# Six-legged dancing toy robot with a lit face

**Who it is for**
- Children from three years, on a hard floor indoors.
- The buyer is a toy importer that supplies large retail chains and renegotiates its price every year. This is a cheap toy: cost decides wherever safety doesn't.

**What it does**
- Walks forward and back on six legs, swings both arms and turns its body, as a fixed show with songs.
- Shows a colourful lit face, a lit chest and moving colours on the floor.
- Has one on/off switch, with no handset and no sensors.

**Targets**
- Volume: 200,000 a year.
- Size with everything moving: at most 180 mm long, 170 mm wide and 200 mm high.
- Mass: at most 400 g with cells.
- Walking speed: at least 30 mm/s.
- Supply: 4.5 V from AA cells (IEC LR6, up to 14.5 x 50.5 mm), about 2 W on average. At least two hours of play on a set.

**Rough handling**
- Carries a child's hand on its head: 50 N, at any point of the walk.
- Survives being held by the legs, or having an arm forced round, while it runs.
- Nothing a child can grip comes off at a pull of 90 N.
- Cells put in backwards do no harm.

**Rules**
- EN 71 and EN IEC 62115. The cells are reached only with a tool, and any screw stays with the cover.

**Who makes it**
- A plastic toy maker with hand assembly lines.
- Its moulds make one colour at a time.
- Workers can't adjust or time each toy by eye.

# The design

**1. What the brief asks of the machine**

Two watts at 4.5 V is 0.45 A for walking, sound and light together. The hardest static case is 50 N on the head while only three feet stand: 17 N a foot on average, and about 22 N on one of them when the body is at the end of its stride. The hardest case for the drive is a child holding the legs. Low cost and no timing by eye call for few drives, repeated pieces and joints that go together one way.

**2. One motor for the whole dance**

A motor at each leg would draw 6 x 0.35 A x 4.5 V = 9.5 W and weigh about 100 g. I use one brushed 130-size motor. A central upright shaft drives legs and waist, and a cross shaft drives the arms. A bridge reverses the motor, and with it the walk.

**3. Six legs moved in threes**

- The hips stand 60° apart on a radius of 27 mm. Three feet always carry the toy, so it needs no balance control.
- A crank at each hip would add six wheels to be timed. Instead, two eccentrics with 3.2 mm throw push two yokes in opposite directions. Each yoke guides a three-armed spider, which moves three lower links.
- The knee and ankle pins are 12.6 mm apart and the sole is 47.2 mm below the knee, so the front and rear feet move 47.2 / 12.6 = 3.7 times as far as the spider, and the side feet rather less. On average that gives roughly 20 mm a step and 40 mm a turn.
- For lift, a ring rocks between two cam faces slanted at 9°. At its balls, 14.5 mm out, this gives 14.5 x tan 9° = 2.3 mm up and down.
- Each yoke slides on a fixed 2 mm steel rail, on sleeves whose ends are 31 mm apart, so it neither pitches nor cocks.
- One cam, one yoke and one spider design each serve twice. Half laps on the cam hubs set their timing.

Spiders and ring are glass-filled nylon. In acetal I estimate that the spiders would sag by a third of the lift.

**4. Enough torque, and a limit to it**

Stages of 10:32, 10:32, 10:36 and 14:36 give 94.8:1. The shaft turns at 8,000 / 94.8 = 84 rpm and gets 1 mN m x 94.8 x 0.66 = 63 mN m. I estimate the walking peak at 23 to 40 mN m when greased. A worm drive of the same ratio, at some 40 % efficiency, would give 38 mN m, so I use spur gears and a crown wheel.

A toothed clutch protects the train. Its spring, of 0.8 mm wire with three working coils, presses with 12 N over the crests: 12 N x 4.55 mm x tan(30° + 8.5°) = 0.043 N m, or about 0.05 N m with friction at its lugs. Dry, it may slip only at 0.1 N m. At that torque one tooth of the 14-tooth pinion sees 10.5 N / (1.4 x 0.5 x 0.28) = 54 MPa, close to what acetal bears. Teeth, clutch and gait are therefore greased.

**5. Waist and arms from the same train**

- A crank pin at 3.2 mm, 18.1 mm from the main axis, works in a slot of the chassis deck and turns the body 10° each way. The shells' ring runs on the deck's rim and overlaps it by 1.7 mm, so no separate bearing is needed.
- Cranks of 5.7 mm, 12.5 mm from the shoulders, swing the arms 27° each way in opposite phase.
- Each arm is held to its lever by four sprung ridges. It clicks over at an estimated 0.056 N m when forced.

**6. A body that opens along its middle**

With a front and a back shell, the shoulder bushes and side windows would need slides in the moulds. Left and right shells form both along the pull. Four screws close them over the gearbox, battery box, board, speaker and switch.

**7. A face without a display**

A display would take cost and current from a cheap toy. A 0.2 mm printed film lies behind a 1.2 mm domed lens, with a 1 mm diffuser behind it. The LEDs that light it belong on the main board, whose components aren't drawn. White mask and black rim are separate pieces, because each mould makes one colour.

**8. Cells in the back of the head**

- Three AA cells stand side by side, 30 mm behind the main axis. They shift the centre of mass by up to 69 g x 30 / 315 g = 7 mm. The three-foot triangle reaches at least 29 mm from the centre at mid-stride, and about 21 mm at the end of a stride.
- The door hooks behind the shells' sill and under two lugs. One necked screw closes it and stays in it.
- Lips keep a reversed cell's flat end off the plus contacts, and a MOSFET backs them up.
- A 0.75 A resettable fuse guards the supply, and a 0.35 A one cuts a stalled motor.

**9. Making it**

- **Plastic pieces:** injection moulded; the volume pays for the moulds. Walls are mostly 1.2 mm, with 0.55 to 0.7° of draft. Edges where mould halves shut on each other lean 3° or end flush with a sloping skin.
- **ABS:** shells, covers, frame and gearbox halves. **Acetal:** gears, cams, yokes, hip blocks and lower links, which slide or turn. **Polystyrene:** windows, lens and lamp dome.
- **Metal:** stamped, plated contacts; shafts sawn from 3 mm hexagon bar, which keys its hubs; coiled springs.
- **Film:** die-cut PET.
- **Bought:** motor, speaker, switch, 2 mm pins, E-clips, LEDs and 42 tapping screws.
- **Wiring:** five different sockets on the main board, so no lead fits another's place. The floor lamp's finished harness is laid sideways into slits in duct and deck.

**10. Assembly and service**

1. Load axles, gears, motor and shafts into the left gearbox half, grease them, close it and press on the arm cranks.
2. Pin the links and hip blocks to the six legs; screw on the covers.
3. Stack the chassis upward in a nest, greasing all that slides in the gait: bottom plate with floor lamp and lower yoke, lower cam, spiders with ring, upper cam, frame, upper yoke, legs, deck. Lower the gearbox's shaft into the cams.
4. Close the arms round their claws; fit windows and arms to the shells.
5. Place chassis, battery box, speaker and switch in the left shell, plug in all leads but the chest's and close the right one.
6. Plug in the chest's lead, snap in the face, screw on the crown, then fit cells and door.

The owner opens only the battery door. With the crown off, a screwdriver frees the face.

**11. Check against the brief**

- **Size: met.** About 171 mm high standing, and a few millimetres more in the walk, of 200 mm allowed. At worst about 163 of 180 mm long, with waist turned, claw level and rear foot out; under 150 of 170 mm wide.
- **Mass: met by estimate.** 315 to 360 g with cells, against a limit of 400 g; to be weighed.
- **Speed: to be tested.** 40 mm x 1.4 turns/s = 56 mm/s without losses. With play and flex I expect 26 mm a turn, or 37 mm/s.
- **Supply: 4.5 V met (3 x 1.5 V), 2 W not shown.** Motor, chest and floor lamp take 0.27 + 0.015 + 0.045 = 0.33 A; face, sound and controller must still be added up.
- **Largest cells: tight.** They fit the bay as drawn, but with only 0.15 mm under the door's ribs, whose tolerance must be worked out.
- **Play time: to be tested.** 1.5 Ah / 0.45 A = 3.3 h, if the cells give 1.5 Ah at this current.
- **50 N on the head: not yet met; this is the weak spot.** The links have no stops, so the load passes through the gait. The ring's neck sees 50 N x 3.1 mm / 4.0 mm³ = 39 MPa. At the end of a stride a side foot can take 38 % of the load, so the spider's arch sees about 19 N x 53 mm / 9 mm³ = 112 MPa, which leaves no safe margin in damp nylon. The spider's arm to the front or rear foot sees 22 N x 51 mm / 12.7 mm³ = 88 MPa, which is little better. Arch and arm must be made about twice as strong, with room for them in the chassis, and then be tested. That takes 1.6 mm more height in the arch and 1.8 mm more in the arm, or twice their width. But at full lift the arch already passes 0.3 mm under the frame and 0.5 mm over the other spider, and cams and posts leave under 1 mm beside it. So a chassis up to 3.4 mm higher has to be worked out, with its cams, shaft and legs. The model below doesn't have this change yet, and that holds up its release.
- **Held legs: to be tested.** With a spring of twice the force, a dry clutch might slip only at 0.14 to 0.2 N m, which would overload the pinion. With this one it slips at 0.2 / 2 = 0.1 N m at most when dry, where a pinion tooth sees the 54 MPa of section 4, and at about 0.05 N m when greased. That leaves little above the walking peak of 0.04 N m, so both held legs and walking must be tested. If either fails, the crown wheel needs wider teeth, which allow a stronger clutch spring.
- **Forced arms: to be tested.** The ridges should let go first.
- **90 N pull: not yet met**, and to be tested on every piece a child can grip. Straight down on a foot, it is four times the 22 N above and would break the spider's arm: each upper link needs a stop.
- **Reversed cells: to be tested.** The lips are drawn; the MOSFET is specified but not drawn.
- **Safety standards: to be tested.** The door does need a tool and keeps its screw.
- **Price: not costed.** The 42 screws are the first place to look for savings.
- **No timing by eye: open.** The cams fit each other one way only, but an arm crank fits its hexagon in six, so its press needs a fixture.
- **Lights and songs: to be tested** once the main board's components are chosen.

Two more points remain. Swinging feet may clear the floor by only 1 to 2 mm, so carpet will stop it. Without grease in the gait, the walking peak could reach an estimated 88 mN m, above the motor's 63 and the 50 or so at which the greased clutch slips. This stays open: the grease must be shown to last, or what slides needs a plastic that runs dry.

design.py (build123d, millimetres) builds the pieces and their assembly, and ends with product, the parts list, where each made piece names the folder of its shop programs. Its other words: bodies: what moves as one, the first standing still; joins: how the copies of a body hold; joints: a tree, each at 0 in the pose drawn; loops: pins that close a linkage; couples: gears, screws, belts and cables; cables: drawn only; order: each copy with the way it comes from, and how far; show: about six seconds of the product at work; carries: the load of its use; yearly: how many are made in a year; spec: the ratings, loads, sizes and flows of such a product; drives: what moves each axis; tools: tool points with their payload. Part 1 of 3:

FILE: design.py
import functools
import math

from build123d import *


# ---- General. The face looks along -x; the robot's left side is -y.
WALL = 1.2
COVER = 1.4                 # wall of mask and crown
GAP = 0.2                   # running clearance of mouldings
PRESS = 0.03                # interference of hubs and pins: 1 to 1.5 % strain; a knurl, clip or wall holds each along its axis
DRAFT, SLIGHT = 0.7, 0.55       # on walls; on cores and ribs
SHUT = 3                    # lean of the edges along which a mould's halves shut on each other
CORNER, ROOT = 0.6, 0.4     # radius of the inside corners between walls, and at the roots of ribs
SCREW, PILOT, CLEAR, WELL, BOSS = 2.3, 1.85, 2.6, 5.2, 4.8      # tapping screw 2.3 and its holes
PIN, PIN_HOLE, SLIDE_HOLE = 2, 2.2, 2.15    # steel pins and axles; their holes where they turn, and where they guide
HEX, HEX_HOLE, HEX_END = 3, 3.1, 2.4      # steel shafts, across flats
CLIP, CLIP_D, CLIP_T, CLIP_GROOVE = 2.3, 6, 0.6, 0.65       # E-clip DIN 6799 2.3
LEAD_IN = 0.3
SIDE, FRONT = Plane.XZ, Plane.YZ        # SIDE looks at the left side (x, z), FRONT along the body (y, z)

# ---- Head and torso, over the white covers: z, front, back, half width, fullness in front and behind
HEAD = [(62, -33.5, 35.8, 34.6, 0.56, 0.6), (68, -35.3, 35.9, 34.3, 0.56, 0.6), (75, -38.5, 36.4, 33.2, 0.6, 0.62), (82, -41, 37.5, 33.5, 0.68, 0.66),
        (89, -42.6, 39, 35, 0.76, 0.72), (94, -43.5, 40.4, 38, 0.82, 0.76), (99, -43.4, 41.8, 39.8, 0.84, 0.78), (105, -42.4, 44.5, 39.8, 0.84, 0.8),
        (114, -40.4, 53, 38.9, 0.83, 0.8), (123, -38.2, 56.5, 37.5, 0.82, 0.82), (135, -35.4, 58, 35, 0.82, 0.85), (145, -32.8, 58, 32.8, 0.81, 0.86),
        (153, -29.3, 57, 30.3, 0.78, 0.84), (159.5, -24.5, 51, 26.5, 0.72, 0.77), (163.5, -16, 40, 21.5, 0.66, 0.68), (165.4, -5, 28, 13, 0.6, 0.6)]
WIDEST, DOME_Z = 4, 150     # x of the widest line; where the dome begins
SHELL = COVER + GAP         # the black shells lie this far under the white skin
RIDGE = [(-25, 155, 0.8), (-20, 162.6, 0.9), (-13, 166.2, 1), (-3, 168.9, 1), (8, 170, 1), (23, 169.4, 1), (36, 167.3, 0.95), (51, 163, 0.85)]      # x, top, width factor
RIDGE_SECTION = [(0, 0), (6, 0.1), (10.5, 1.2), (13.5, 3.9), (16.5, 6.5), (18, 11)]     # y, drop
RIDGE_FOOT = [(0, 16), (15, 16), (16.3, 23), (15.4, 50), (0, 50)]      # y, x: the ledge along either side of the ridge
PIP = (10.5, 4.5, 171)      # x, diameter and top of the pip on the crown
BACK_X, SHELL_TOP, SHELL_STEP = 48, 159, 153.5
TOP_HOLE = [(-21.4, 0), (-21, -23.4, 19), (14, -23.4), (14, 0)]     # in a shell, under the crown
RING_R, RING_LOW, RING_TOP, RING_BORE = 37, 58, 68, 33.3
SHOULDER, SHOULDER_Y, BUSH_Y, STUB = (2.5, 99), 43, 35, 8.6
BULGE = [(0, 25), (19, 25), (17.5, 34), (15, 39.5, 3), (11.5, 41.8), (7.5, 42.2), (7.2, SHOULDER_Y), (0, SHOULDER_Y)]       # radius, y
NUB = (-4, 80, 31.6, 2.4)   # x, z, y and radius of the ball under each shoulder

# ---- Mask, face and crown
BROW = [(0, 150.4, 60), (14, 149.5, 5), (19.3, 144.6, 5), (45, 142.2)]      # top edge of the mask at x = BROW_X
BROW_X, BROW_FALL, BROW_GAP = -29, 10, (2.4, 1.6)
MASK_EDGE = [(-19, 145), (-3, 128.8), (-10, 122.6, 12), (-13.9, 115.1), (-14.7, 114.9), (-16.2, 109.1), (-17, 108.9), (-19.6, 96.3, 3),
             (-23.3, 93), (-22.3, 89.6), (-26.5, 83, 10), (-29.3, 68.5)]
CROWN_EDGE = [(-40, 132), (-22, 136.2), (-0.7, 151.3), (60, 149.8)]
FACE = [(0, 145.6, 90), (23.8, 143.8, 13.5), (26.6, 121, 90), (25.6, 98.2, 15), (0, 92.2, 50)]
FACE_X, FACE_Z, FACE_LEAN = -29, 119.5, 14      # the film's middle, and its lean
RIM, RIM_SEAM, LEDGE, LENS, FILM, DIFFUSER = 1.5, 0.4, 1.2, 1.2, 0.2, 1
LENS_R, LENS_RISE = 180, 2.6
MASK_PEGS, EYES, EYE_FRONT, EYE_BACK = [(25.2, 139.2), (24.8, 97.4)], (4.6, 6), -1.4, 2.2       # stakes of the face, their eyes, and the eyes' ends from the film
HOOK_X, HOOK_Y, HOOK_H, HOOK_T, BARB = -17, 26.5, 13, 1.1, 0.8      # the two hooks that snap the face into the shells: catch, outer face, height, thickness, hold
FACE_HOLE = [(0, 146.3), (15, 145.4), (21, 142.5), (28, 142), (31.5, 140), (28.3, 94), (15, 91), (14.5, 73.3), (0, 72.5)]        # in the shells, under the mask
FACE_HOLE_X = -20.6
FACE_HOLE_EDGE = [(-32, 94.5), (-32, 108), (-26, 121), (-20, 130), (-20, 136)]       # x, z: where the hole's side ends in a blunt land
SLOT_PITCH, SLOT_W, SLOT_H, SLOT_Z = 6.2, 4, 14, 81.8
CHEST_PEG_Y, CHEST_SEAT, CHEST_LED_X = 11.2, -35, -30.5
CHEEK = [(23.8, 96.7), (27, 100.8), (32, 96.3, 3), (44, 95), (44, 92.3), (28.5, 92, 3)]
CHIN = [(0, 72), (9.8, 72.1), (14.4, 80.4), (30, 80.8), (30, 60), (0, 60)]
RIVETS, RIVET = [(21, 90), (15.5, 71.8)], 3.4
DENT = (28.9, 137.8, -57, 8, 3.1)     # y, z, angle, length, width
RELIEF = 0.3
TAB = [(0, 160), (3.2, 159.9, 0.8), (4.8, 153.2, 0.6), (0, 153)]
TAB_NECK, TAB_BACK = (155, 157.4, 2.4), -22.3       # z from, z to, half width

# ---- Side windows
PANES = [[(-11.2, 140.4), (1.2, 149), (40.4, 148.2), (38.2, 141.2), (16, 138.3, 90), (-1.5, 131.8)],
         [(1.4, 126.6), (9.3, 130.1), (19.8, 125.2), (13.3, 121.2)],
         [(12.8, 130.7), (25, 133.8, 40), (37.2, 135.5), (36.2, 130.3), (22.9, 126.2)]]
PANE_FRAME = [(-14.4, 140.7), (-0.5, 151), (45.5, 149.8), (42.6, 139.6), (16, 136, 90), (-2.4, 129.2)]
MASK_BORDER = [*((x + 0.3, z - 0.3, *corner) for x, z, *corner in MASK_EDGE[1:7]), (-19.3, 96.1), (-19.6, 89), (-17.6, 89), (-12.8, 113.2, 30), (-8.3, 121, 12), (-1.3, 127.3)]
SCOOP = [(12.4, 113.8), (19.8, 121.2, 14), (29, 124.2, 40), (50, 128), (50, 126.4), (35, 123.9, 3), (30.6, 118.1), (26.1, 111.5), (20.2, 102.5), (17.8, 109.2)]
SHOULDER_PAD = [(-14.2, 110.2), (-4, 110.6), (-8, 99), (-17.2, 99)]      # from the mask's border to the bulge
PANE_FLANGE = [(-13.5, 140.4), (0.5, 154), (31, 153.7), (41.5, 149.6), (39, 128.5), (25, 120.6), (13.3, 119.3), (-6, 125.5)]
PANE_PEGS = [((-2.5, 127.5), 31.5), ((23, 124), 31.5), ((20, 135.5), 29.8), ((3, 151.6), 25.4), ((16, 151.6), 25.2), ((28, 151.3), 24.7)]     # stakes all round the big pane, and the y of their seats
STUD, STUD_HOLE, STUD_HEAD = 2, 2.3, (3.4, 0.7)     # heat stakes

# ---- Inside the body
BODY_SCREWS = [(-26, 75, 2), (19, 73, 2), (14.4, 112.6, 14), (-15, 149, 10)]        # x, z, and how far left of the seam the left boss ends
LUG, PLUG_IN = 2, 1.5       # thickness of the gearbox's lugs; depth to which each boss is let into its socket
TONGUE = (62.6, 66.2, 2.5)  # of the left shell, inside the front of the ring: z from, z to, and how far past the seam
CELL_D, CELL_L, CELL_PITCH = 14.3, 50.3, 14.6       # AA cell, IEC LR6
BAY_X, BAY_RIM, BAY_LOW, BAY_WALL, BAY_HALF = 21.5, 33, 97.5, 1.2, 23.3
STRIP, CELL_SPRING = 0.4, (0.5, 5.2, 3.6, 7)      # contacts; their spring's wire, diameter, fitted and free length
BAY_TOP = BAY_LOW + 2 * (BAY_WALL + STRIP) + CELL_L + CELL_SPRING[2]
CELL_X = BAY_X + BAY_WALL + CELL_PITCH / 2
BAY_SILL = (BAY_LOW - 1.3, BAY_LOW - 0.05)      # the shells' edge under the door, at the seam and at the side
CELL_RIBS, DIVIDER = (111, 142), 1.4
BAY_EAR = (108, 14, 29)     # z, height, reach
CELL_YS, CELL_WAYS = (-CELL_PITCH, 0, CELL_PITCH), (-1, 1, -1)      # and which way each plus pole points
CONTACT_W, CONTACT_H, CONTACT_BAR, TAIL, TAIL_BENT = 8.6, 10.2, 2, 3, 3.4       # a contact's tongue, a bridge's bar, and the tail that is bent over behind the floor
LIP, LIP_GAP = 0.8, 6.6     # the lips over each tongue: a plus pip (IEC LR6: 1 high, 5.5 across) reaches between them, a flat minus end doesn't
CONTACT_Z = (BAY_LOW + BAY_WALL, BAY_TOP - BAY_WALL - STRIP)
CROWN_SCREW_Y, TOP_SCREW_Z, DOOR_SEAT = 7, 157.8, 46
NECK, NECK_L, NECK_THREAD = 1.6, 7, 6       # the door's captive screw
DOOR_BOSS = DOOR_SEAT + WALL - NECK_L - 2 * GAP
DOOR_TONGUE, DOOR_TONGUE_X = (10, 2), (BAY_RIM + 2.6, BAY_RIM + 4)      # its width and its depth behind the sill; its two faces
DOOR_STOP = 3               # height and reach of the box's two lugs that hold the shut door down
BOARD_X, BOARD_Z, BOARD_W, BOARD_H, BOARD_T, BOARD_HOLE, BOARD_HOLE_Y = 15.5, 134, 40, 30, 1.2, 2.7, 16
PLUG_Y, PLUG_H = -11, 6     # sockets along the board's lower edge, no two alike: JST PH for lamp and motor, JST ZH, Molex PicoBlade and JST EH
PLUGS = {"lamp": (-14, 4, 2), "motor": (-5, 2, 2), "speaker": (1.8, 2, 1.5), "chest": (7.8, 2, 1.25), "supply": (15.2, 2, 2.5)}      # middle, poles, pitch
WIRE, LAMP_PITCH = 0.8, 1.4
TIE, TIE_BORE, TIE_HEAD = (2.5, 1), 3, 4      # cable tie: width and thickness, its loop and its head
SPEAKER_X, SPEAKER_Z, SPEAKER_D, SPEAKER_RIM = 29, 83, 27, 2.2
GRILLE = [(-7.2, 5), (-3.6, 7.5), (0, 8.5), (3.6, 7.5), (7.2, 5)]       # height from the speaker's middle, half length; the slots narrow from the seam
SWITCH_X, SWITCH_Z, SWITCH, KNOB, THROW, SWITCH_PITCH = 29.9, 65.4, (5, 10.2, 5), 1.6, 2, 2.54      # subminiature slide switch

# ---- Battery door: the block and the cap at the back of the head
BLOCK_SIDE = [(BAY_RIM, 115), (47.5, 118), (57.6, 131, 3), (56.4, 149.9, 1), (BAY_RIM, 149.5)]
BLOCK_PLAN = [(0, 60), (19.5, 60), (23.2, BACK_X), (23.5, BAY_RIM), (0, BAY_RIM)]
CAP = [(0, 163.2), (8.5, 163, 4), (13, 159.4, 4), (20.8, 157.6, 6), (23.6, 148.2), (0, 148.1)]
CAP_BACK = [(BACK_X + 0.4, 147), (56.9, 147), (56.2, 157.5, 3), (53, 159.3), (52, 165), (BACK_X + 0.7, 165)]

# ---- Arms, about the shoulder: x back along the forearm, y up, z out from the seam
ARM_Y, ARM_REST = 51.5, 8       # seam from the body's middle; the forearm's rise in mid-swing
FOREARM = [(-57, 10.3, 10.2), (-53, 11.2, 11.1), (-49.5, 10.9, 10.8), (-41, 12.2, 11.7), (-31, 12.8, 12), (-23, 11.4, 11), (-18.5, 9.3, 9), (-15, 6.5, 6.5)]      # x, half height, half width
FOREARM_Y, FOREARM_FULL, CUFF_X, ELBOW_X = -11, 0.74, -56, -16
DISC = {"outer": [(13, 0), (12.8, 5), (11.2, 5.3), (10.9, 7), (8.8, 7.6), (8.3, 9.8, 1.3), (0, 10.4)], "inner": [(13, 0), (12.8, 5), (11.2, 5.3), (10.8, 8, 0.6), (0, 8.1)]}
LUGS, LUG_H = [(8, -1.5), (16.1, 2.2), (12.2, 11.2), (10, 11), (7.6, 12.8), (6.6, 14.6), (-4.5, 14.9), (-12.6, 8.3), (-13.4, -1)], 4.2
LUG_STEP, LUG_NOTCH = (2.5, 0.6), (54, 4)       # height and depth of the step round the lugs; direction and width of the notch between them
UPPER_ARM, UPPER_ARM_H = [(-11, -2), (-20, -6), (-20, -18), (-9, -20), (-1, -16.5, 8), (6, -9)], 3.9
ELBOW, ELBOW_R, ELBOW_H = (-11.9, -15.2), 6.2, 6.4
BADGE = (-35, -9.8, 8, 24, 6.2)     # x, y, angle, length, width
ARM_BAND = {"outer": [(-52, -26), (-52, -20.6), (-45.5, -11.5), (-20.5, -8), (-20.5, -12.9), (-41.5, -15.6), (-46.5, -21), (-46.5, -26)],
            "inner": [(-52, -26), (-52, -20.6), (-46.4, -12), (-44.7, -6.3), (-33.8, -4.5), (-20.5, -4.5), (-20.5, -12.2), (-32, -12.9), (-43.6, -15.2), (-46.5, -21), (-46.5, -26)]}
ARM_PANEL = [(-44.2, -10), (-43.4, -7.5), (-33.6, -5.8), (-22, -5.8), (-22, -10.2), (-33, -10.7), (-43, -12.2)]      # sunk in the band of the inner half
ARM_SCREW = (-47.3, -12)
ARM_PEG, SOCKET = 2.4, 4.6
DISC_SCREW, STUB_BORE, STUB_TUBE = (-6.4, 3.8), 4.8, 8.2      # a second screw, in front of the shoulder's axis; the stub runs on to the outer half
SPIGOT, LEVER_Y, LEVER_T, LEVER_HUB, LEVER_FLOOR, ARM_DOGS = 4.7, 25.8, 2.4, 10, 1.8, 4
CLAW_X, CLAW_R, CLAW_BORE, CLAW_HALF = -67, 12.3, 7.7, 4.5
CLAW_MOUTH = [(0, 0), (-5.5, 4.6), (-9.3, 7.6), (-16, 8.5), (-16, -8.5), (-9.3, -7.6), (-5.5, -4.6)]
CLAW_NECK, CLAW_FLANGE = (6.4, 4.6), (10, 7)
CLAW_COLLAR, GATE_ROOM = 0.8, 0.6       # the collar round the stem meets the cuff; beside it the wrist stands this far off the cuff's gates

# ---- Chassis, about the main shaft; the front leg points along -x
HIP_R, HIP_Z, HIP_W, HIP_EYE, TRUNNION = 27, 50.5, 3.8, 3.85, 3
FRAME_R, FRAME_LOW_R, FRAME_LOW, FRAME_HOLE, HIP_WINDOW = 33, 25.8, 43, 20.8, 13
GATE_FLAT = 0.5             # on the frame's rim and the lens: it keeps a gate's scar off the neighbour
POST_R, POST, POST_END = 28, 4.6, 28.5
DECK_Z, DECK_T, DECK_R = 59.6, 1.3, 35
BELLY, BELLY_R, DISH_R, DISH_TOP = 18, 19, 29.5, 24.5
DISH_NOTCH, NOTCH_Z = 15, 23.3      # in the dish's rim, under each arm of the spiders
TRACK = 3                   # height of the cams' bearings and of the rods' tracks
FLOOR_Z = BELLY + WALL
CAM_Z = (FLOOR_Z + DECK_Z) / 2
TRACK_Z = FLOOR_Z + TRACK
LAMP_R, LAMP_LOW, LAMP_EAR = 15, 11.5, 18.2
LAMP_BOARD_D, LAMP_BOARD_T, LAMP_BOARD_Z, LAMP_KEY, LAMP_KEY_D = 25, 1, 16, (9.5, 0), 2
WIRE_DOWN, WIRE_LAMP, WIRE_HOLE, WIRE_SLIT = (-4.5, 22.5), (-2.5, 7.9), 3, 1.2      # the lamp's leads: their duct, their pads, its bore and the slit they are laid in by
DUCT_LOW, PLUG_HOLE, WIRE_RUN = 24, (10.6, 5.2), -11.6      # the duct's lower end; the opening that passes a 4-pole JST PH plug; x of the leads on the floor

# ---- Gait: eccentrics and yokes give the stride, a wobble ring between slanted cams the lift; all that slides is greased
THROW_E, ECCENTRIC, CAM_R, CAM_TILT, CAM_DISC, JOURNAL = 3.2, 12.6, 10, 9, 1.8, 5.6
WOBBLE_R, WOBBLE_T, BALL, BALL_NECK, CAM_LAP = 9, 3.5, 4.2, 11.4, 0.8
YOKE_T, YOKE_Y, YOKE_BACK, YOKE_L, YOKE_SLEEVE = 2, 14.5, 16.9, 31, 3.9
ROD_X, ROD_L, ROD_SEAT = 4.6, 38, -1.8
ROD_RUN = 2 * (ROD_X + THROW_E) + PIN + 0.6
RAIL_Y, RAIL_Z, RAIL_L = 11, TRACK_Z + GAP / 2, 42      # the fixed steel rail on which each yoke slides
SADDLE_X, SADDLE_W, SADDLE_TOP = YOKE_L / 2 + THROW_E + 0.3, 4.4, RAIL_Z + 1.8
UPPER_RAIL_Z = 2 * CAM_Z - RAIL_Z
PIVOT_R, PIVOT, SPIDER_BAR = 40, 5, 4
SPIDER_LOW, SPIDER_ARM, SLEEVE_TOP = 27.2, 31.6, 51.4
ARCH, ARCH_X, ARCH_SPAN = (36.6, 40.4), 15.8, (-4.5, 19.5)

# ---- Legs: x out from the knee, z up from the sole
UPPER_LINK, LOWER_LINK, LINK_W, LINK_EYE, LINK_BAR = 27.5, 16.5, 8.4, 3, (3.4, 4.8)
KNEE_HUMP = [(-11.8, 1.2), (-7.8, 4.1, 6), (-4.4, 5.1, 4), (0, 2.9), (0, 0), (-11.8, 0)]       # on the upper link, from the knee; it fills the cover's mouth
KNEE_Z, ANKLE = 47.2, (-0.8, 34.6)      # the pins of the upper and the lower link
SOLE, SOLE_R, FOOT_HALF, FOOT_TOP = (-5.4, 7.5), 7.5, 5.7, 2.9
SHIN = [(-22, 59.9), (-11, 59.1), (-3.5, 58), (2.5, 55.5), (6.4, 51.2), (8.5, 44), (9, 33), (8.4, 21), (7, 14.5), (4.2, 7.8), (0.5, 2.8), (-6, -2)]      # the cover's middle line
SHIN_CROWN = 0.03           # it falls away by this times y squared
SHIN_PLAN = [(13.2, 63), (13.3, 48), (12.8, 30), (11.9, 18), (10.2, 9), (8.2, 2), (6.4, -3)]
SHIN_BACK, SHIN_DRAFT, SHIN_ROUND, SHIN_WALL, SHIN_RELIEF = -18, 4.5, 2.6, 1.25, 0.3
SHIN_EDGE = [(-8, 57.5), (-16.3, 55, 4), (-12.2, 18.2), (-10.4, 7, 8), (-6.5, 2.2, 3), (0, 0.5)]
SHIN_MOUTH = (-7.6, 9.8, 46)      # the opening for the upper link: x, half width, z
GROOVE, GROOVE_DEEP, GROOVE_RIB = [(-14, 18), (12, 17.6), (12, 21.4), (-14, 19.1)], 0.7, 0.4      # and the rib behind it
SHIELD = [(0, 46.8), (6.4, 46.7, 1), (6, 35.3), (1.8, 26.7), (0, 26.7)]
CHEVRONS, CHEVRON_W = [(9.6, 5.8), (5.2, 5.2)], 1.1       # z of the tip, half width
BACK_PLATE = [(-13.9, 45), (-10.9, 18), (-8.2, 2.6)]
CARRIER_HALF = 11.1         # the plate's top stands off the cover, for its gate
CHEEK_RIB = [(-13.1, 44.7), (-2.5, 50.6, 2), (3, 50, 3), (3, 31.6, 3), (-3, 28.6), (-4.2, 16), (-3.5, 2.2), (-7.6, 2.2), (-10.3, 18)]
LEG_SCREW_Z, LEG_SEAT, HIP_PIN_L, LEG_PIN_L = 23.5, -1.5, 8, 12

# ---- Gearbox: module 0.5, 10:32, 10:32, 10:36 and 14:36, 94.8 to 1; teeth, bearings and clutch run in silicone grease
MODULE, BACKLASH, SPREAD = 0.5, 0.08, 0.1
PINION, WHEEL, BIG, THIRD = 10, 32, 36, 14
CROWN_Z = 81.6              # pitch plane of the crown wheel
ARM_LINE, SECOND_LINE, FIRST_LINE, MOTOR_LINE = 24.5, 170, 80, 70       # direction from each axle to the next
THIRD_Y, SECOND_Y, FIRST_Y, ARM_WHEEL_Y, MOTOR_Y, PINION_Y = 11.3, 14.2, 17.1, 8.4, 11, 15.5      # inner faces, but the motor's front, left of the seam
WHEEL_T, PINION_L, THIRD_L = 2.2, 3.2, 3.9
CASE = [(-23, 65), (12.8, 65), (12.8, 78.3, 0.5), (23.4, 79.5, 9), (23.4, 94.5, 6), (17.3, 102.3, 5), (8.6, 103.5, 0.5), (8.6, 114, 4), (-12, 121.5, 5), (-21.3, 106, 8), (-21.7, 73.5), (-23, 71)]
CASE_LEFT, CASE_RIGHT, CASE_WALL, AXLE_L = 22.5, 15.1, 1, 18
CASE_SCREWS = [((-23.9, 98), 0), ((11.4, 106.2), 225), ((15.3, 67.6), 180)]     # and the way to the wall
CASE_DOWELS, DOWEL = [((-25, 67.6), 0), ((-1, 119.8), 250)], (2, 2.5)       # their diameter and length
TOWER_MOUTH = 1.65          # from the motor's axis to the open side of its seat
MOTOR_NOSE, MOTOR_TAIL = (6.15, 1.7), 10        # the 130 motor's bearing bosses: across and high in front, across behind
BEARING_RIB = (68, 69.3)
WAIST_Z, WAIST_T, WAIST_CRANK, WAIST_PIN, STUB_TOP = 62, 2.5, 3.2, 3, BEARING_RIB[1] + GAP
WAIST_PIN_END = DECK_Z - 1.2        # the crank pin reaches right through the deck's slot, whatever the wheel's end play
HUB, HUB_Z, HUB_FLANGE = 6, BEARING_RIB[1] + GAP / 2, 1.2       # the main shaft's journal in the gearbox; the clutch's hub stands on it
CLUTCH_SPRING, SHOULDER_SPRING = (0.8, 9, 5.9, 10.4), (0.8, 6.4, 5.9, 9.1)      # wire, diameter, fitted and free length: 11 N, with three working coils, and 22 N
SPRING_SEAT, CLUTCH_T, CLUTCH_R = 0.5, 2.5, 6
CLUTCH_Z = HUB_Z + HUB_FLANGE + CLUTCH_SPRING[2] - SPRING_SEAT
CUP_R, CLUTCH_LUGS, CLUTCH_LUG = 7.3, 3, 3
DOG, DOG_TOP, DOG_RAMP, ARM_RAMP = 0.5, 0.4, 30, 20
CROWN_ROOT, CROWN_FACE = CROWN_Z - 1.3 * MODULE, 1.4
MAIN_LOW, MAIN_L, CROSS_L = 30.8, 52, 45
MAIN_CLIPS = [z - MAIN_LOW for z in (WAIST_Z - CLIP_T, CLUTCH_Z + CLUTCH_T - CLIP_T - GAP / 4, CROWN_ROOT)]      # along the shaft: under the waist driver, and either side of the crown wheel
CROSS_CLIP = CROSS_L / 2 + ARM_WHEEL_Y - CLIP_T
CRANK, CRANK_Y, CRANK_T, CRANK_PIN, CRANK_HUB = 5.7, 24, 1.6, 3, 8
SPIGOT_END = BUSH_Y - GAP - LEVER_FLOOR - SHOULDER_SPRING[2]
MAIN_ANGLE = 158


# ---------------------------------------------------------------- Sketch and feature helpers
def polar(radius, angle, centre=(0, 0)):
    return centre[0] + radius * math.cos(math.radians(angle)), centre[1] + radius * math.sin(math.radians(angle))


def bearing(a, b):
    return math.degrees(math.atan2(b[1] - a[1], b[0] - a[0]))


def tan(angle):
    return math.tan(math.radians(angle))


def both(half):
    """A half outline and its mirror image; points in the middle of a straight are dropped."""
    whole = [*half, *[(-p[0], *p[1:]) for p in reversed(half) if p[0]]]
    return [p for k, p in enumerate(whole) if p[0] or whole[k - 1][1] != p[1]]


def pair(points):
    return [(side * p[0], *p[1:]) for p in points for side in (1, -1)]


def oblong(centre, length, width, angle=0, radius=0):
    return [(*polar(v * width / 2, angle + 90, polar(u * length / 2, angle, centre)), radius) for u, v in ((-1, -1), (1, -1), (1, 1), (-1, 1))]


def hexagon(flats):
    return [polar(flats / math.sqrt(3), 60 * k) for k in range(6)]


def inset(points, by):
    """The outline moved inward; a point's third figure is its corner radius."""
    spots, moved = [Vector(*p[:2]) for p in points], []
    sense = math.copysign(1, sum(spots[k - 1].cross(p).Z for k, p in enumerate(spots)))
    for k, p in enumerate(spots):
        a, b = (p - spots[k - 1]).normalized(), (spots[(k + 1) % len(spots)] - p).normalized()
        q = p + Vector(0, 0, sense).cross(a + b) * (by / (1 + a.dot(b)))
        radius = points[k][2] if len(points[k]) > 2 else 0
        moved.append((q.X, q.Y, radius and max(radius - by * math.copysign(1, sense * a.cross(b).Z), 0.15)))
    return moved


def outline(points):
    """Lines through the points, with an arc where a point has a radius."""
    spots, corners = [Vector(*p[:2]) for p in points], []
    for k, p in enumerate(spots):
        a, b = (spots[k - 1] - p).normalized(), (spots[(k + 1) % len(spots)] - p).normalized()
        radius, half = points[k][2] if len(points[k]) > 2 else 0, math.radians(a.get_angle(b)) / 2
        corners.append([p + a * (radius / math.tan(half)), p + (a + b).normalized() * (radius / math.sin(half) - radius), p + b * (radius / math.tan(half))] if radius else [p])
    edges = []
    for k, corner in enumerate(corners):
        edges += [Edge.make_line(corners[k - 1][-1], corner[0]), *([Edge.make_three_point_arc(*corner)] if len(corner) > 1 else [])]
    return Wire(edges)


def prism(points, start, end, plane=Plane.XY, draft=0.0):
    """The outline extruded from start to end along the plane's normal, narrowing by the draft."""
    base = plane.offset(start) * outline(points)
    if not draft:
        return Solid.extrude(Face(base), plane.z_dir * (end - start))
    return Solid.make_loft([base, plane.offset(end) * outline(inset(points, abs(end - start) * tan(draft)))], ruled=True)


def turned(profile, at=(0, 0), plane=Plane.XY):
    """A profile of radius and height, revolved about the plane's normal."""
    return plane * (Pos(*at) * Solid.revolve(Face(Plane.XZ * outline(profile)), 360, Axis.Z))


def post(at, d, start, end, plane=Plane.XY, draft=0.0, tip=0.0):
    """A round post or hole, d across at its start, narrowing by the draft, with a chamfer at its end."""
    r, way = d / 2 - abs(end - start) * tan(draft), math.copysign(tip, end - start)
    return turned([(0, start), (d / 2, start), *([(r, end - way), (r - tip, end)] if tip else [(r, end)]), (0, end)], at, plane)


def bore(at, d, mouth, end, plane=Plane.XY, draft=0.0):
    """A hole with a lead-in at its mouth, narrowing by the draft."""
    way = math.copysign(LEAD_IN, end - mouth)
    return turned([(0, mouth), (d / 2 + LEAD_IN, mouth), (d / 2, mouth + way), (d / 2 - abs(end - mouth) * tan(draft), end), (0, end)], at, plane)


def pilot(at, mouth, end, plane=Plane.XY):
    """The cored hole for a tapping screw."""
    return bore(at, PILOT + 0.06, mouth, end, plane, SLIGHT)


def dogs(z, way, count, ramp, inner, outer, play=0.0):
    """The radial ridges of a slip clutch on the plane z or, with play, their notches."""
    high, top = DOG + play, DOG_TOP / 2
    foot = top + (high + 0.1) / tan(ramp)
    return [Rot(0, 0, 360 * k / count) * prism([(-foot, z - way * 0.1), (foot, z - way * 0.1), (top, z + way * high), (-top, z + way * high)], inner, outer, FRONT) for k in range(count)]


def cut(*shapes):
    add(list(shapes), mode=Mode.SUBTRACT)


def keep(shape):
    add(shape, mode=Mode.INTERSECT)


def common(a, b):
    return Compound((a & b).solids())


def corners(body, inside=True):
    """The sharp inside corners of a body, or its sharp outside edges."""
    normals = {}
    for face in body.faces():
        for edge in face.edges():
            normals.setdefault(edge, []).append(face.normal_at(edge @ 0.5))
    return ShapeList(edge for edge, (a, *b) in normals.items() if b and a.get_angle(b[0]) > 20 and body.is_inside(edge @ 0.5 + (a - b[0]) * 0.05) == inside)


def resampled(rows, count, columns):
    """Rows at even steps, on curves that pass through the given ones and never overshoot them."""
    steps = [math.hypot(b[0] - a[0], max(abs(b[i] - a[i]) for i in columns)) for a, b in zip(rows, rows[1:])]
    rates = [[(v - u) / h for u, v in zip(a, b)] for a, b, h in zip(rows, rows[1:], steps)]
    slopes = [rates[0], *([2 * p * q / (p + q) if p * q > 0 else 0 for p, q in zip(a, b)] for a, b in zip(rates, rates[1:])), rates[-1]]
    out = []
    for i in range(count):
        s, k = i * sum(steps) / (count - 1), 0
        while k < len(steps) - 1 and s > steps[k]:
            s, k = s - steps[k], k + 1
        t, h = s / steps[k], steps[k]
        out.append([(1 + 2 * t) * (1 - t) ** 2 * a + t * (1 - t) ** 2 * h * p + t * t * (3 - 2 * t) * b + t * t * (t - 1) * h * q
                    for a, b, p, q in zip(rows[k], rows[k + 1], slopes[k], slopes[k + 1])])
    return out


def slope(rows, k, column):
    a, b = rows[max(k - 1, 0)], rows[min(k + 1, len(rows) - 1)]
    return (b[column] - a[column]) / (b[0] - a[0])


def quarter(centre, a, b, full):
    """A quarter of a rounded section from centre + a to centre + b: 0.55 is an ellipse, 0.9 nearly square."""
    return Edge.make_bezier(centre + a, centre + a + b * full, centre + b + a * full, centre + b)


# ---------------------------------------------------------------- Sculpted bodies
@functools.cache
def skin(depth=0.0, half=False):
    """The head and torso, that far under the white skin; half gives the left side only."""
    rows, sections = resampled(HEAD, 28, (1, 2, 3)), []
    for k, (z, front, back, width, full_front, full_back) in enumerate(rows):
        drop = depth * max(0, (z - DOME_Z) / (HEAD[-1][0] - DOME_Z)) ** 1.5
        inward = [depth * math.hypot(1, s) + s * drop for s in (-slope(rows, k, 1), slope(rows, k, 2), slope(rows, k, 3))]
        centre, left = Vector(WIDEST, 0, z - drop), Vector(0, inward[2] - width, 0)
        fore, aft = Vector(front + inward[0] - WIDEST, 0, 0), Vector(back - inward[1] - WIDEST, 0, 0)
        edges = [quarter(centre, fore, left, full_front), quarter(centre, left, aft, full_back)]
        edges += [Edge.make_line(centre + aft, centre + fore)] if half else [quarter(centre, aft, -left, full_back), quarter(centre, -left, fore, full_front)]
        sections.append(Wire(edges))
    return Solid.make_loft(sections)


@functools.cache
def ridge(depth=0.0):
    """The ridge along the crown."""
    rows, sections = resampled(RIDGE, 12, (1,)), []
    for k, (x, top, factor) in enumerate(rows):
        sink, narrow = depth * math.hypot(1, slope(rows, k, 1)), factor * (1 - depth / 22)
        points = [(x, y * narrow, top - sink - drop) for y, drop in [*[(-y, drop) for y, drop in RIDGE_SECTION[:0:-1]], *RIDGE_SECTION]]
        sections.append(Wire([Edge.make_spline(points, parameters=list(range(len(points)))), Edge.make_line(points[-1], points[0])]))
    return Solid.make_loft(sections)


@functools.cache
def forearm(depth=0.0):
    """Half a forearm, from its seam up."""
    rows, sections = resampled(FOREARM, 14, (1,)), []
    for k, (x, high, wide) in enumerate(rows):
        inward = depth * math.hypot(1, slope(rows, k, 1))
        centre, up, out = Vector(x, FOREARM_Y, 0), Vector(0, high - inward, 0), Vector(0, 0, wide - inward)
        sections.append(Wire([quarter(centre, up, out, FOREARM_FULL), quarter(centre, out, -up, FOREARM_FULL), Edge.make_line(centre - up, centre + up)]))
    ends = [(CUFF_X + depth, -30), (ELBOW_X - depth, -30), (ELBOW_X - depth, 8), (CUFF_X + depth, 8)]
    return common(Solid.make_loft(sections), prism(ends, -1, 14, draft=1))


@functools.cache
def shin_face(depth=0.0):
    """What lies behind the crowned face of a leg cover."""
    sections, far = [], SHIN[0][0] - 8
    for y in (-15, -7.5, 0, 7.5, 15):
        moved = inset([*SHIN, (far, SHIN[-1][1] - 12), (far, SHIN[0][1] + 0.6)], depth + SHIN_CROWN * y * y)
        points = [(x, y, z) for x, z, _ in moved[:-2]]
        back = [points[-1], (far, y, points[-1][2] - 12), (far, y, points[0][2] + 0.6), points[0]]
        steps = [sum(math.dist(a, b) for a, b in zip(SHIN[:k], SHIN[1:k + 1])) for k in range(len(SHIN))]
        sections.append(Wire([Edge.make_spline(points, parameters=steps), *(Edge.make_line(a, b) for a, b in zip(back, back[1:]))]))
    return Solid.make_loft(sections)


@functools.cache
def shin_plan(depth=0.0):
    """What lies between the flat sides of a leg cover."""
    sections = []
    for x in (SHIN_BACK, -SHIN_BACK):
        right, left = ([(x, side * (y - depth - (x - SHIN_BACK) * tan(SHIN_DRAFT)), z) for y, z in SHIN_PLAN] for side in (1, -1))
        sections.append(Wire([Edge.make_spline(right), Edge.make_line(right[-1], left[-1]), Edge.make_spline(left[::-1]), Edge.make_line(left[0], right[0])]))
    return Solid.make_loft(sections, ruled=True)


def shin(depth=0.0):
    body = common(shin_face(depth), shin_plan(depth)).solid()
    return body.fillet(SHIN_ROUND - depth, body.edges().sort_by(SortBy.LENGTH)[-2:])


def teeth(count):
    """An involute wheel of 20 degrees, with a tooth on +x; the small pinions have a profile shift."""
    pitch, shift = MODULE * count / 2, SPREAD * (count == PINION)
    base, root, tip = pitch * math.cos(math.radians(20)), pitch - 1.2 * MODULE + shift, pitch + MODULE + shift / 2
    roll = lambda r: math.degrees(math.tan(angle := math.acos(min(base / r, 1))) - angle)
    half = lambda r: 90 / count - math.degrees((BACKLASH / 2 - shift * tan(20)) / pitch) + roll(pitch) - roll(r)
    foot, edges = max(base, root), []
    for k in range(count):
        at = lambda r, side, turn=0: polar(r, (k + turn) * 360 / count + side * half(r))
        flanks = [[at(r, side) for r in (foot, (foot + tip) / 2, tip)] for side in (-1, 1)]
        rise, fall = ([Edge.make_line(at(root, side), at(foot, side))] if foot > root else [] for side in (-1, 1))
        edges += [*rise, Edge.make_three_point_arc(*flanks[0]), Edge.make_line(at(tip, -1), at(tip, 1)), Edge.make_three_point_arc(*flanks[1][::-1]),
                  *fall, Edge.make_line(at(root, 1), at(root, -1, 1))]
    return Face(Wire(edges))


# ---------------------------------------------------------------- Axles and the pose
def centres(a, b):
    return MODULE * (a + b) / 2 + SPREAD


def meshed(angle, count, line, other):
    """The angle of a wheel of other teeth that lies along line from one of count teeth at angle."""
    return line + 180 - 180 / other + (line - angle) * count / other


def nearest(angle, wanted, count):
    return angle + round((wanted - angle) * count / 360) * 360 / count


THIRD_AT = (0, CROWN_Z + MODULE * THIRD / 2)
ARM_AT = polar(centres(THIRD, BIG), ARM_LINE, THIRD_AT)
SECOND_AT = polar(centres(PINION, BIG), SECOND_LINE, THIRD_AT)
FIRST_AT = polar(centres(PINION, WHEEL), FIRST_LINE, SECOND_AT)
MOTOR_AT = polar(centres(PINION, WHEEL), MOTOR_LINE, FIRST_AT)
WAIST_AT = (-centres(BIG, BIG), 0)
AXLES = [(FIRST_AT, FIRST_Y), (SECOND_AT, SECOND_Y), (THIRD_AT, THIRD_Y)]
AXLE_END = CASE_LEFT - CASE_WALL - AXLE_L
LEVER_LINE, LEVER_REACH = bearing(SHOULDER, ARM_AT), math.dist(SHOULDER, ARM_AT)
HIPS, POSTS = range(0, 360, 60), range(30, 360, 60)

THIRD_ANGLE = -90 + (180 + MAIN_ANGLE * BIG) / THIRD
SECOND_ANGLE = meshed(THIRD_ANGLE, BIG, SECOND_LINE, PINION)
FIRST_ANGLE = meshed(SECOND_ANGLE, WHEEL, FIRST_LINE, PINION)
MOTOR_ANGLE = meshed(FIRST_ANGLE, WHEEL, MOTOR_LINE, PINION)
CRANK_ANGLE = nearest(meshed(THIRD_ANGLE, THIRD, ARM_LINE, BIG), LEVER_LINE + 122, BIG)
WAIST_ANGLE = nearest(meshed(MAIN_ANGLE, BIG, 180, BIG), 85, BIG)
WAIST_PIN_AT = polar(WAIST_CRANK, WAIST_ANGLE, WAIST_AT)
TWIST = 180 - bearing((0, 0), WAIST_PIN_AT)
CRANK_PINS = [polar(CRANK, CRANK_ANGLE + turn, ARM_AT) for turn in (0, 180)]        # left, right
SWINGS = [bearing(SHOULDER, pin) - LEVER_LINE for pin in CRANK_PINS]


def tripod(cam_angle):
    """Stride and lift of the tripod with the rear leg; the other one does the opposite."""
    along, across = polar(1, cam_angle)
    stride, lift = THROW_E * along, 0
    for _ in range(6):
        lift = tan(CAM_TILT) * (stride * along - math.sqrt(YOKE_Y ** 2 - stride ** 2 - lift ** 2) * across)
    return stride, lift


def leg_pose(hip, cam_angle):
    """Swing of the hip, rise of the upper link and splay of the leg, and the pivot's radius from the hip and the ankle's height."""
    stride, lift = (v * (-1 if hip % 120 else 1) for v in tripod(cam_angle))
    out, across = polar(stride, -hip, (PIVOT_R - HIP_R, 0))
    ankle, shank = (math.hypot(out, across) + LOWER_LINK, ANKLE[1] + lift), math.dist((0, KNEE_Z), ANKLE)
    span = math.dist((0, HIP_Z), ankle)
    rise = bearing((0, HIP_Z), ankle) + math.degrees(math.acos((span ** 2 + UPPER_LINK ** 2 - shank ** 2) / (2 * span * UPPER_LINK)))
    splay = bearing(polar(UPPER_LINK, rise, (0, HIP_Z)), ankle) - bearing((0, KNEE_Z), ANKLE)
    return bearing((0, 0), (out, across)), rise, splay, math.hypot(out, across), ankle[1]


# ---------------------------------------------------------------- Body shells
def shell_body(depth):
    """The left half of the black body with its shoulder, that far under its surface."""
    bulge = [(r and r - depth, y - depth, *corner) for r, y, *corner in BULGE[:5]] + [(0, BULGE[5][1] - depth)] if depth else BULGE
    return skin(SHELL + depth, half=True).fuse(turned(bulge, SHOULDER, SIDE))


def left_of_seam():
    return prism(oblong((0, 100), 200, 200), 0, 80, SIDE)


def shell_openings():
    """Face, top, back, switch slot and the notch for the brow tab; the first three widen toward the seam."""
    lean, front, brow = 26 * tan(SHUT), BOARD_X - 2.5, TOP_HOLE[0][0]
    top, step, low, back = SHELL_TOP - 0.8, front - lean, SHELL_STEP + 0.4 - lean, BACK_X - lean
    yield prism(both(FACE_HOLE), -60, FACE_HOLE_X, FRONT)
    yield prism([(-60, FACE_HOLE_EDGE[0][1]), *FACE_HOLE_EDGE, (-60, FACE_HOLE_EDGE[-1][1])], 27, 45, SIDE, SHUT)
    yield prism([(-60, SHELL_TOP), (brow, SHELL_TOP), (brow + 5, top), (step, top), (step, low), (back, low), (back, 105), (70, 105), (70, 185), (-60, 185)], 0, 60, SIDE, SHUT)
    yield prism(TOP_HOLE, SHELL_STEP, 180)
    yield prism(both([(0, BAY_SILL[0]), (BAY_HALF + 0.5, BAY_SILL[1]), (BAY_HALF + 0.5, 180), (0, 180)]), front, 70, FRONT)
    yield prism(oblong((RING_R, SWITCH_Z), 5, KNOB + 2 * GAP), 0, (KNOB + THROW) / 2 + 2 * GAP, SIDE)
    yield prism(oblong((-28, sum(TAB_NECK[:2]) / 2), 16, TAB_NECK[1] - TAB_NECK[0] + GAP), 0, TAB_NECK[2] + GAP / 2, SIDE)


def grille_slots():
    return [prism(oblong((35, SPEAKER_Z + z), 10, 2), 0, half, SIDE, SHUT) for z, half in GRILLE]


def shoulder_bore():
    return bore(SHOULDER, STUB + 1.5 * GAP, SHOULDER_Y, BUSH_Y, SIDE, SLIGHT)


def stake(at, root, seat, plane, formed=True):
    """A stud from root to seat with its heat-staked head, or as moulded."""
    across, high = STUD_HEAD
    way = math.copysign(1, seat - root)
    head = [(across / 2, seat), (across / 2, seat + way * high), (0, seat + way * high)] if formed else [(r, seat + way * high * (across / STUD) ** 2) for r in (STUD / 2 - 0.03, 0)]
    return turned([(0, root), (STUD / 2 + abs(seat - root) * tan(SLIGHT), root), (STUD / 2, seat), *head], at, plane)


def holder(at, length, width, start):
    """A rectangular socket that reaches from the shell's wall to start."""
    with BuildPart() as socket:
        add(prism(oblong(at, length + 2 * COVER, width + 2 * COVER), start, 44, SIDE, -DRAFT))
        cut(prism(oblong(at, length, width), start, 44, SIDE, DRAFT))
    return socket.part


@functools.cache
def half_shell():
    """What the two shells have in common, as the left one."""
    groove = RING_R - 1.6
    with BuildPart() as fittings:
        add(prism(oblong((HOOK_X - 1 - GAP / 2, FACE_Z), 2, HOOK_H + 3), HOOK_Y + GAP / 2, 44, SIDE, -DRAFT))       # ledge for the face's hook
        add(holder((BAY_X + BAY_WALL / 2, BAY_EAR[0]), BAY_WALL + 1.5 * GAP, BAY_EAR[1] + 1.5 * GAP, BAY_HALF + 3 * GAP))
        add(holder((SPEAKER_X, SPEAKER_Z), SPEAKER_RIM + 1.5 * GAP, 2 * math.sqrt((SPEAKER_D / 2 + 0.1) ** 2 - 9 ** 2), 9))
        for at, seat in PANE_PEGS:
            add(stake(at, 40, seat, SIDE))
        keep(skin(SHELL + WALL / 2, half=True))
    with BuildPart() as cradle:         # for the switch; it is cut away over the deck's screws
        (back, front), (low, high) = ((middle - size / 2, middle + size / 2) for middle, size in ((SWITCH_X, SWITCH[0]), (SWITCH_Z, SWITCH[2])))
        add(prism([(back - 1.2, low + 1.2), (SWITCH_X, low + 1.2), (SWITCH_X, low - 1), (front + 1.6, low - 1), (front + 1.6, high + 1.2), (back - 1.2, high + 1.2)], 3.4, 26, SIDE, -SLIGHT))
        cut(prism(oblong((SWITCH_X, SWITCH_Z), SWITCH[0] + GAP, SWITCH[2] + GAP), 3, SWITCH[1] / 2 + GAP / 2, SIDE))
        cut(prism([(back + 0.4, low - 1), (SWITCH_X - 0.5, low - 1), (SWITCH_X - 0.5, low + 0.4), (front - 0.4, low + 0.4), (front - 0.4, high - 0.4), (back + 0.4, high - 0.4)], 3, 26, SIDE, SLIGHT))
        keep(post((0, 0), 2 * groove + 1.4, RING_LOW, RING_TOP - 0.4) + skin(SHELL + WALL / 2, half=True))
    with BuildPart() as shell:
        add(shell_body(0))
        add(common(skin(0.2, half=True), prism(PANE_FRAME, 20, 45, SIDE)))
        add(common(skin(0.6, half=True), prism(MASK_BORDER, 20, 45, SIDE)))
        add(common(skin(SHELL - 0.5, half=True), prism(SHOULDER_PAD, 20, 45, SIDE)))
        cut(prism(SCOOP, 5, 45, SIDE) - shell_body(RELIEF))
        add(SIDE * Pos(*NUB[:3]) * Solid.make_sphere(NUB[3]))
        add(common(turned([(0, RING_LOW - 0.5), (30, RING_LOW - 0.5), (RING_R, RING_LOW + 0.3, 0.4), (RING_R, RING_TOP - 0.4, 0.5), (30, RING_TOP + 0.4), (0, RING_TOP + 0.4)]), left_of_seam()))
        cut(common(shell_body(WALL), prism(oblong((0, 0), 150, 150), SWITCH_Z, 180)))
        top = DECK_Z + DECK_T           # the ring runs on the deck's rim
        cut(turned([(0, 55), (RING_BORE, 55), (RING_BORE, DECK_Z - 0.35), (groove, DECK_Z - 0.1, ROOT), (groove, top + 0.1, ROOT), (RING_BORE, top + 0.35), (RING_BORE, top + 1.3),
                    (groove, top + 1.55, CORNER), (groove, RING_TOP - 1.7, CORNER), (30, RING_TOP - 1.1), (0, RING_TOP - 1.1)]))
        add(post(SHOULDER, STUB + 3.4, SHOULDER_Y - 1, BUSH_Y, SIDE, DRAFT))
        cut(shoulder_bore())
        add([fittings.part, cradle.part])
        cut(*(prism(pane, 20, 45, SIDE) for pane in PANES))
        cut(*shell_openings(), *grille_slots())
    return shell.part


def make_left_shell():
    low, high, reach = TONGUE
    groove = RING_R - 1.6
    with BuildPart() as bosses:
        for x, z, end in BODY_SCREWS:
            add(post((x, z), BOSS, end, 42, SIDE, -DRAFT))
            cut(pilot((x, z), end, end + 20, SIDE))
        keep(skin(SHELL + WALL / 2, half=True))
    with BuildPart() as shell:
        add(half_shell())
        add(bosses.part)
        add(common(prism(oblong((0.2 - groove, (low + high) / 2), 2.2, high - low + 1.2), 0, 12, SIDE, -DRAFT), post((0, 0), 2 * groove + 1.4, RING_LOW, RING_TOP)))      # the tongue and its root
        add(prism(oblong((0.7 - groove, (low + high) / 2), 1.15, high - low, radius=ROOT), 0, -reach, SIDE, 3))
    return shell.part


def screw_seats():
    """x, z and the y of the face at which each well of the right shell ends; two of them clamp the spigots of the gearbox's lugs."""
    return [(x, z, PLUG_IN if end == LUG else -end) for x, z, end in BODY_SCREWS]


def screw_wells():
    return [post((x, z), WELL, -y - WALL, -44, SIDE, -DRAFT) for x, z, y in screw_seats()]


def well_root(edge):
    """Whether the edge runs right round a well, on the inside of the shell."""
    return edge.is_closed and any(abs(math.dist((edge.center().X, edge.center().Z), (x, z)) - WELL / 2 - 1.4) < 0.3 for x, z, _ in BODY_SCREWS)


def make_right_shell():
    with BuildPart() as wells:          # each ends in a socket
        for x, z, y in screw_seats():
            add(post((x, z), WELL + 2.2, PLUG_IN - GAP - y, -42, SIDE, -DRAFT))
            cut(bore((x, z), BOSS + GAP / 2 + 0.03, PLUG_IN - GAP - y, -y, SIDE))
        keep(skin(SHELL + WALL / 2))
    with BuildPart() as shell:
        add(half_shell().mirror(SIDE))
        add(wells.part)
        fillet(shell.edges().filter_by(GeomType.BSPLINE).filter_by(well_root), ROOT)
        cut(*screw_wells(), *(post((x, z), CLEAR, -y + 1, -y - 3, SIDE) for x, z, y in screw_seats()))
    return shell.part


def make_left_window():
    with BuildPart() as window:
        add(common(skin(SHELL + WALL + 0.1, half=True), prism(PANE_FLANGE, 15, 45, SIDE)))
        for pane in PANES:
            add(common(skin(SHELL - 0.5, half=True), prism(inset(pane, 0.15), 15, 45, SIDE)))
            add(common(skin(SHELL - 1.1, half=True), prism(inset(pane, 1.3), 15, 45, SIDE)))
        cut(skin(SHELL + WALL + 1.3, half=True))
        cut(*(common(skin(SHELL + 0.5, half=True), prism(inset(pane, 1.6), 10, 45, SIDE)) for pane in PANES))
        add(common(skin(SHELL + WALL + 0.7, half=True), Compound([post(at, 4.2, seat, 40, SIDE) for at, seat in PANE_PEGS])))      # seats of the stakes
        cut(*(post(at, STUD_HOLE, 20, 45, SIDE) for at, _ in PANE_PEGS))
    return window.part


def make_right_window():
    with BuildPart() as window:
        add(make_left_window().mirror(SIDE))
    return window.part


# ---------------------------------------------------------------- Mask, crown and face
def along_brow(rise, toward):
    """All that lies above (toward = 1) or below (-1) the brow line, which falls toward the back."""
    line = [(y, z + (rise[0] if y < 17 else rise[1]), *corner) for y, z, *corner in BROW]
    start = Pos(-21, 0, 21 * tan(BROW_FALL)) * (FRONT.offset(BROW_X) * outline(both([*line, (BROW[-1][0], 146 + 45 * toward), (0, 146 + 45 * toward)])))
    return Solid.extrude(Face(start), Vector(115, 0, -115 * tan(BROW_FALL)))


def mask_trims():
    """What is cut away round the mask; each widens toward the back."""
    foot = MASK_EDGE[-1]
    return [along_brow((0, 0), 1), prism([(-30, 185), *MASK_EDGE, (-55, foot[1] - (55 + foot[0]) * tan(SHUT)), (-55, 45), (70, 45), (70, 185)], -60, 60, SIDE)]

def slots(by=0.0):
    return [oblong((k * SLOT_PITCH, SLOT_Z), SLOT_W - 2 * by, SLOT_H - 2 * by, radius=SLOT_W / 2 - by - 0.05) for k in (-1, 0, 1)]


def film_x(z):
    return FACE_X + (z - FACE_Z) * tan(FACE_LEAN)


def face_eyes():
    """The place and diameter of each eye through which the mask is staked to rim and diffuser."""
    return [(at, eye) for peg, eye in zip(MASK_PEGS, EYES) for at in pair([peg])]


def layer(start, end):
    """The slab between two planes that lean as the face does, measured along x from the film."""
    return prism([(film_x(z) + by, z) for z, by in ((80, start), (160, start), (160, end), (80, end))], -40, 40, SIDE)


def make_mask():
    y, z, angle, length, width = DENT
    dents = [oblong((side * y, z), length, width, side * angle, width / 2 - 0.05) for side in (1, -1)]
    recesses = [*dents, CHEEK, [(-p[0], *p[1:]) for p in CHEEK], both(CHIN)]
    with BuildPart() as pegs:
        for at in pair(MASK_PEGS):
            shoulder = film_x(at[1]) + EYE_FRONT - GAP / 4
            add([post(at, STUD + 1, shoulder, -48, FRONT, -DRAFT), stake(at, shoulder - 1, film_x(at[1]) + EYE_BACK, FRONT)])
        for at in pair([(CHEST_PEG_Y, SLOT_Z)]):
            add(stake(at, -48, CHEST_SEAT, FRONT))
        keep(skin(COVER * 0.7))
    with BuildPart() as mask:
        add(skin())
        cut(*mask_trims())
        cut(Compound([prism(r, -50, -10, FRONT) for r in recesses]) - skin(RELIEF))
        add(common(skin(-RELIEF), Compound([post(at, RIVET, -50, -25, FRONT) for at in pair(RIVETS[:1])])))
        add(common(skin(0.05), Compound([post(at, RIVET, -50, -25, FRONT) for at in pair(RIVETS[1:])])))
        cut(skin(COVER))
        cut(prism(both(FACE), -50, -20, FRONT), *(prism(slot, -50, -25, FRONT) for slot in slots()))
        add(pegs.part)
    return mask.part


def crown_trims():
    """What is cut away round the crown; each widens downward."""
    return [along_brow(BROW_GAP, -1), prism([*CROWN_EDGE, (70, 55), (-55, 55), (-55, CROWN_EDGE[0][1])], -50, 50, SIDE),
            prism([(BACK_X - 0.3, 140), (BACK_X + 0.5, 180), (70, 180), (70, 140)], -50, 50, SIDE),
            prism(inset(both([*TAB[:2], (5.5, 150), (0, 150)]), -0.3), -40, -20, FRONT)]


def make_crown():
    with BuildPart() as lugs:
        for y in (-CROWN_SCREW_Y, CROWN_SCREW_Y):
            add(prism(oblong((BAY_X - 3.6, y), 7, 2 * SCREW), TOP_SCREW_Z - 2.4, 172, draft=-DRAFT))
        keep(ridge(COVER / 2) + skin(COVER / 2))
    with BuildPart() as crown:
        add(skin())
        cut(*crown_trims()[:2])
        add(common(skin(-RELIEF), prism([(x, y) for y, x in both(RIDGE_FOOT)], SHELL_STEP, 172)))
        add(ridge())
        add(turned([(0, 168), (PIP[1] / 2 + 1.5, 168), (PIP[1] / 2 - 0.4, PIP[2], 0.6), (0, PIP[2])], (PIP[0], 0)))
        cut(skin(WALL))
        cut(ridge(WALL))
        cut(*crown_trims()[2:])
        add(lugs.part)
        cut(*crown_pilots())
    return crown.part


def crown_pilots():
    return [post((y, TOP_SCREW_Z), PILOT, 70, BAY_X - 8, FRONT) for y in (-CROWN_SCREW_Y, CROWN_SCREW_Y)]


def make_brow_tab():
    low, high, half = TAB_NECK
    with BuildPart() as tab:
        add(common(skin(-0.2), prism(both(TAB), -40, -20, FRONT)))
        cut(skin(COVER))
        add(common(skin(COVER / 2), prism(oblong((-24, (low + high) / 2), 14, high - low), -half, half, SIDE)))      # neck and flange
        add(common(skin(SHELL + WALL + 0.15), prism(oblong((-24, low), 14, 2 * (high - low)), -half, half, SIDE)))
        cut(skin(SHELL + WALL + 1.5), prism(oblong((0, 156), 20, 20), TAB_BACK, -10, FRONT))
    return tab.part


def make_face_rim():
    rim, inner, crest = inset(both(FACE), 0.1), HOOK_Y - HOOK_T, HOOK_Y + GAP / 2 + BARB
    seat, tube = -LENS / math.cos(math.radians(FACE_LEAN)) - 0.05, lambda by, draft: prism(inset(rim, by), -21, -46, FRONT, draft)
    nose = [(HOOK_X, inner + 0.05), (HOOK_X, crest), (HOOK_X + 0.6, crest), (HOOK_X + 3, HOOK_Y - 0.2), (HOOK_X + 3, inner + 0.08)]
    with BuildPart() as eyes:
        for at, eye in face_eyes():
            add(post(at, eye, film_x(at[1]) + EYE_FRONT, film_x(at[1]) + EYE_BACK, FRONT, SLIGHT))
            add(common(prism(oblong(polar(2.5, bearing(at, (0, FACE_Z)), at), 5, 3.6, bearing(at, (0, FACE_Z))), -50, -15, FRONT), layer(-1, 0.5)))
        keep(skin(COVER + 0.3))
    with BuildPart() as part:
        add(common(tube(0, DRAFT), skin(0.1)))
        add(eyes.part)
        cut(layer(0.25, 30))
        for way in (1, -1):             # hooks: they strain by under 1 % going in, and a driver frees them from above when the crown is off
            root, tip = film_x(FACE_Z - HOOK_H / 2) - 0.7, HOOK_X + 0.3
            stem = [(root, -0.15, HOOK_H + 2 * (tip - root) * tan(SHUT)), (tip, 0, HOOK_H)]
            sections = [FRONT.offset(x) * outline(oblong((way * (inner + HOOK_T / 2 + by), FACE_Z), HOOK_T, tall)) for x, by, tall in stem]
            add(common(Solid.make_loft(sections, ruled=True), skin(COVER + 0.3)))
            add(prism([(x, way * y) for x, y in nose], FACE_Z - HOOK_H / 2 + 0.05, FACE_Z + HOOK_H / 2 - 0.05))
        cut(common(tube(RIM, -DRAFT), layer(-30, seat - 1)))
        cut(common(tube(RIM, 0), layer(seat, 0.5)))
        cut(tube(RIM + LEDGE, 0))
        cut(prism(oblong((0, FACE_Z), RIM_SEAM, 60), -50, -20, FRONT) - skin(0.1 + RIM_SEAM))
        cut(*(post(at, STUD_HOLE, film_x(at[1]) + EYE_FRONT - 1, film_x(at[1]) + EYE_BACK, FRONT) for at in pair(MASK_PEGS)))
    return part.part


def face_sheet():
    """The outline of lens and film, lying flat."""
    return inset([(y, (z - FACE_Z) / math.cos(math.radians(FACE_LEAN)), r) for y, z, r in both(FACE)], RIM + 0.45)


def make_face_lens():
    """A shallow dome on a flat flange; its front is z = 0, and it bulges toward -z."""
    dome = lambda depth: Pos(0, 0, LENS_R - LENS_RISE) * Rot(90, 0, 0) * Rot(0, 0, 90) * Solid.make_sphere(LENS_R - depth)
    with BuildPart() as lens:
        extrude(Face(outline(face_sheet())), LENS, dir=(0, 0, 1))
        add(common(prism(inset(face_sheet(), 1.3), LENS / 2, -LENS_RISE - 1, draft=20), dome(0)))
        cut(common(prism(inset(face_sheet(), 2.2), LENS + 0.1, -LENS_RISE - 1, draft=20), dome(LENS)))
        cut(prism(oblong((lens.part.bounding_box().max.X, 0), GATE_FLAT, 60), -1, LENS + 1))       # a flat for the gate, behind the rim's ledge
    return lens.part


def make_face_film():
    with BuildPart() as film:
        extrude(Face(outline(face_sheet())), FILM, dir=(0, 0, 1))
    return film.part


def make_diffuser():
    (top_y, top_z), (low_y, low_z) = MASK_PEGS
    with BuildPart() as plate:
        add(prism(both([(0, 145), (17, 143), (top_y - 1, top_z - 0.5), (top_y - 0.3, 121), (low_y - 1, low_z), (0, 93.5)]), -45, -15, FRONT))
        add([post(at, eye + 0.4, -45, -15, FRONT) for at, eye in face_eyes()])
        keep(layer(0.3, 0.3 + DIFFUSER))
        add([common(post(at, eye - 0.3, film_x(at[1]) + EYE_BACK, -45, FRONT, -SLIGHT), layer(0.8, 10)) for at, eye in face_eyes()])        # seats of the stakes
        cut(*(post(at, STUD_HOLE, -45, -15, FRONT) for at in pair(MASK_PEGS)))
    return plate.part
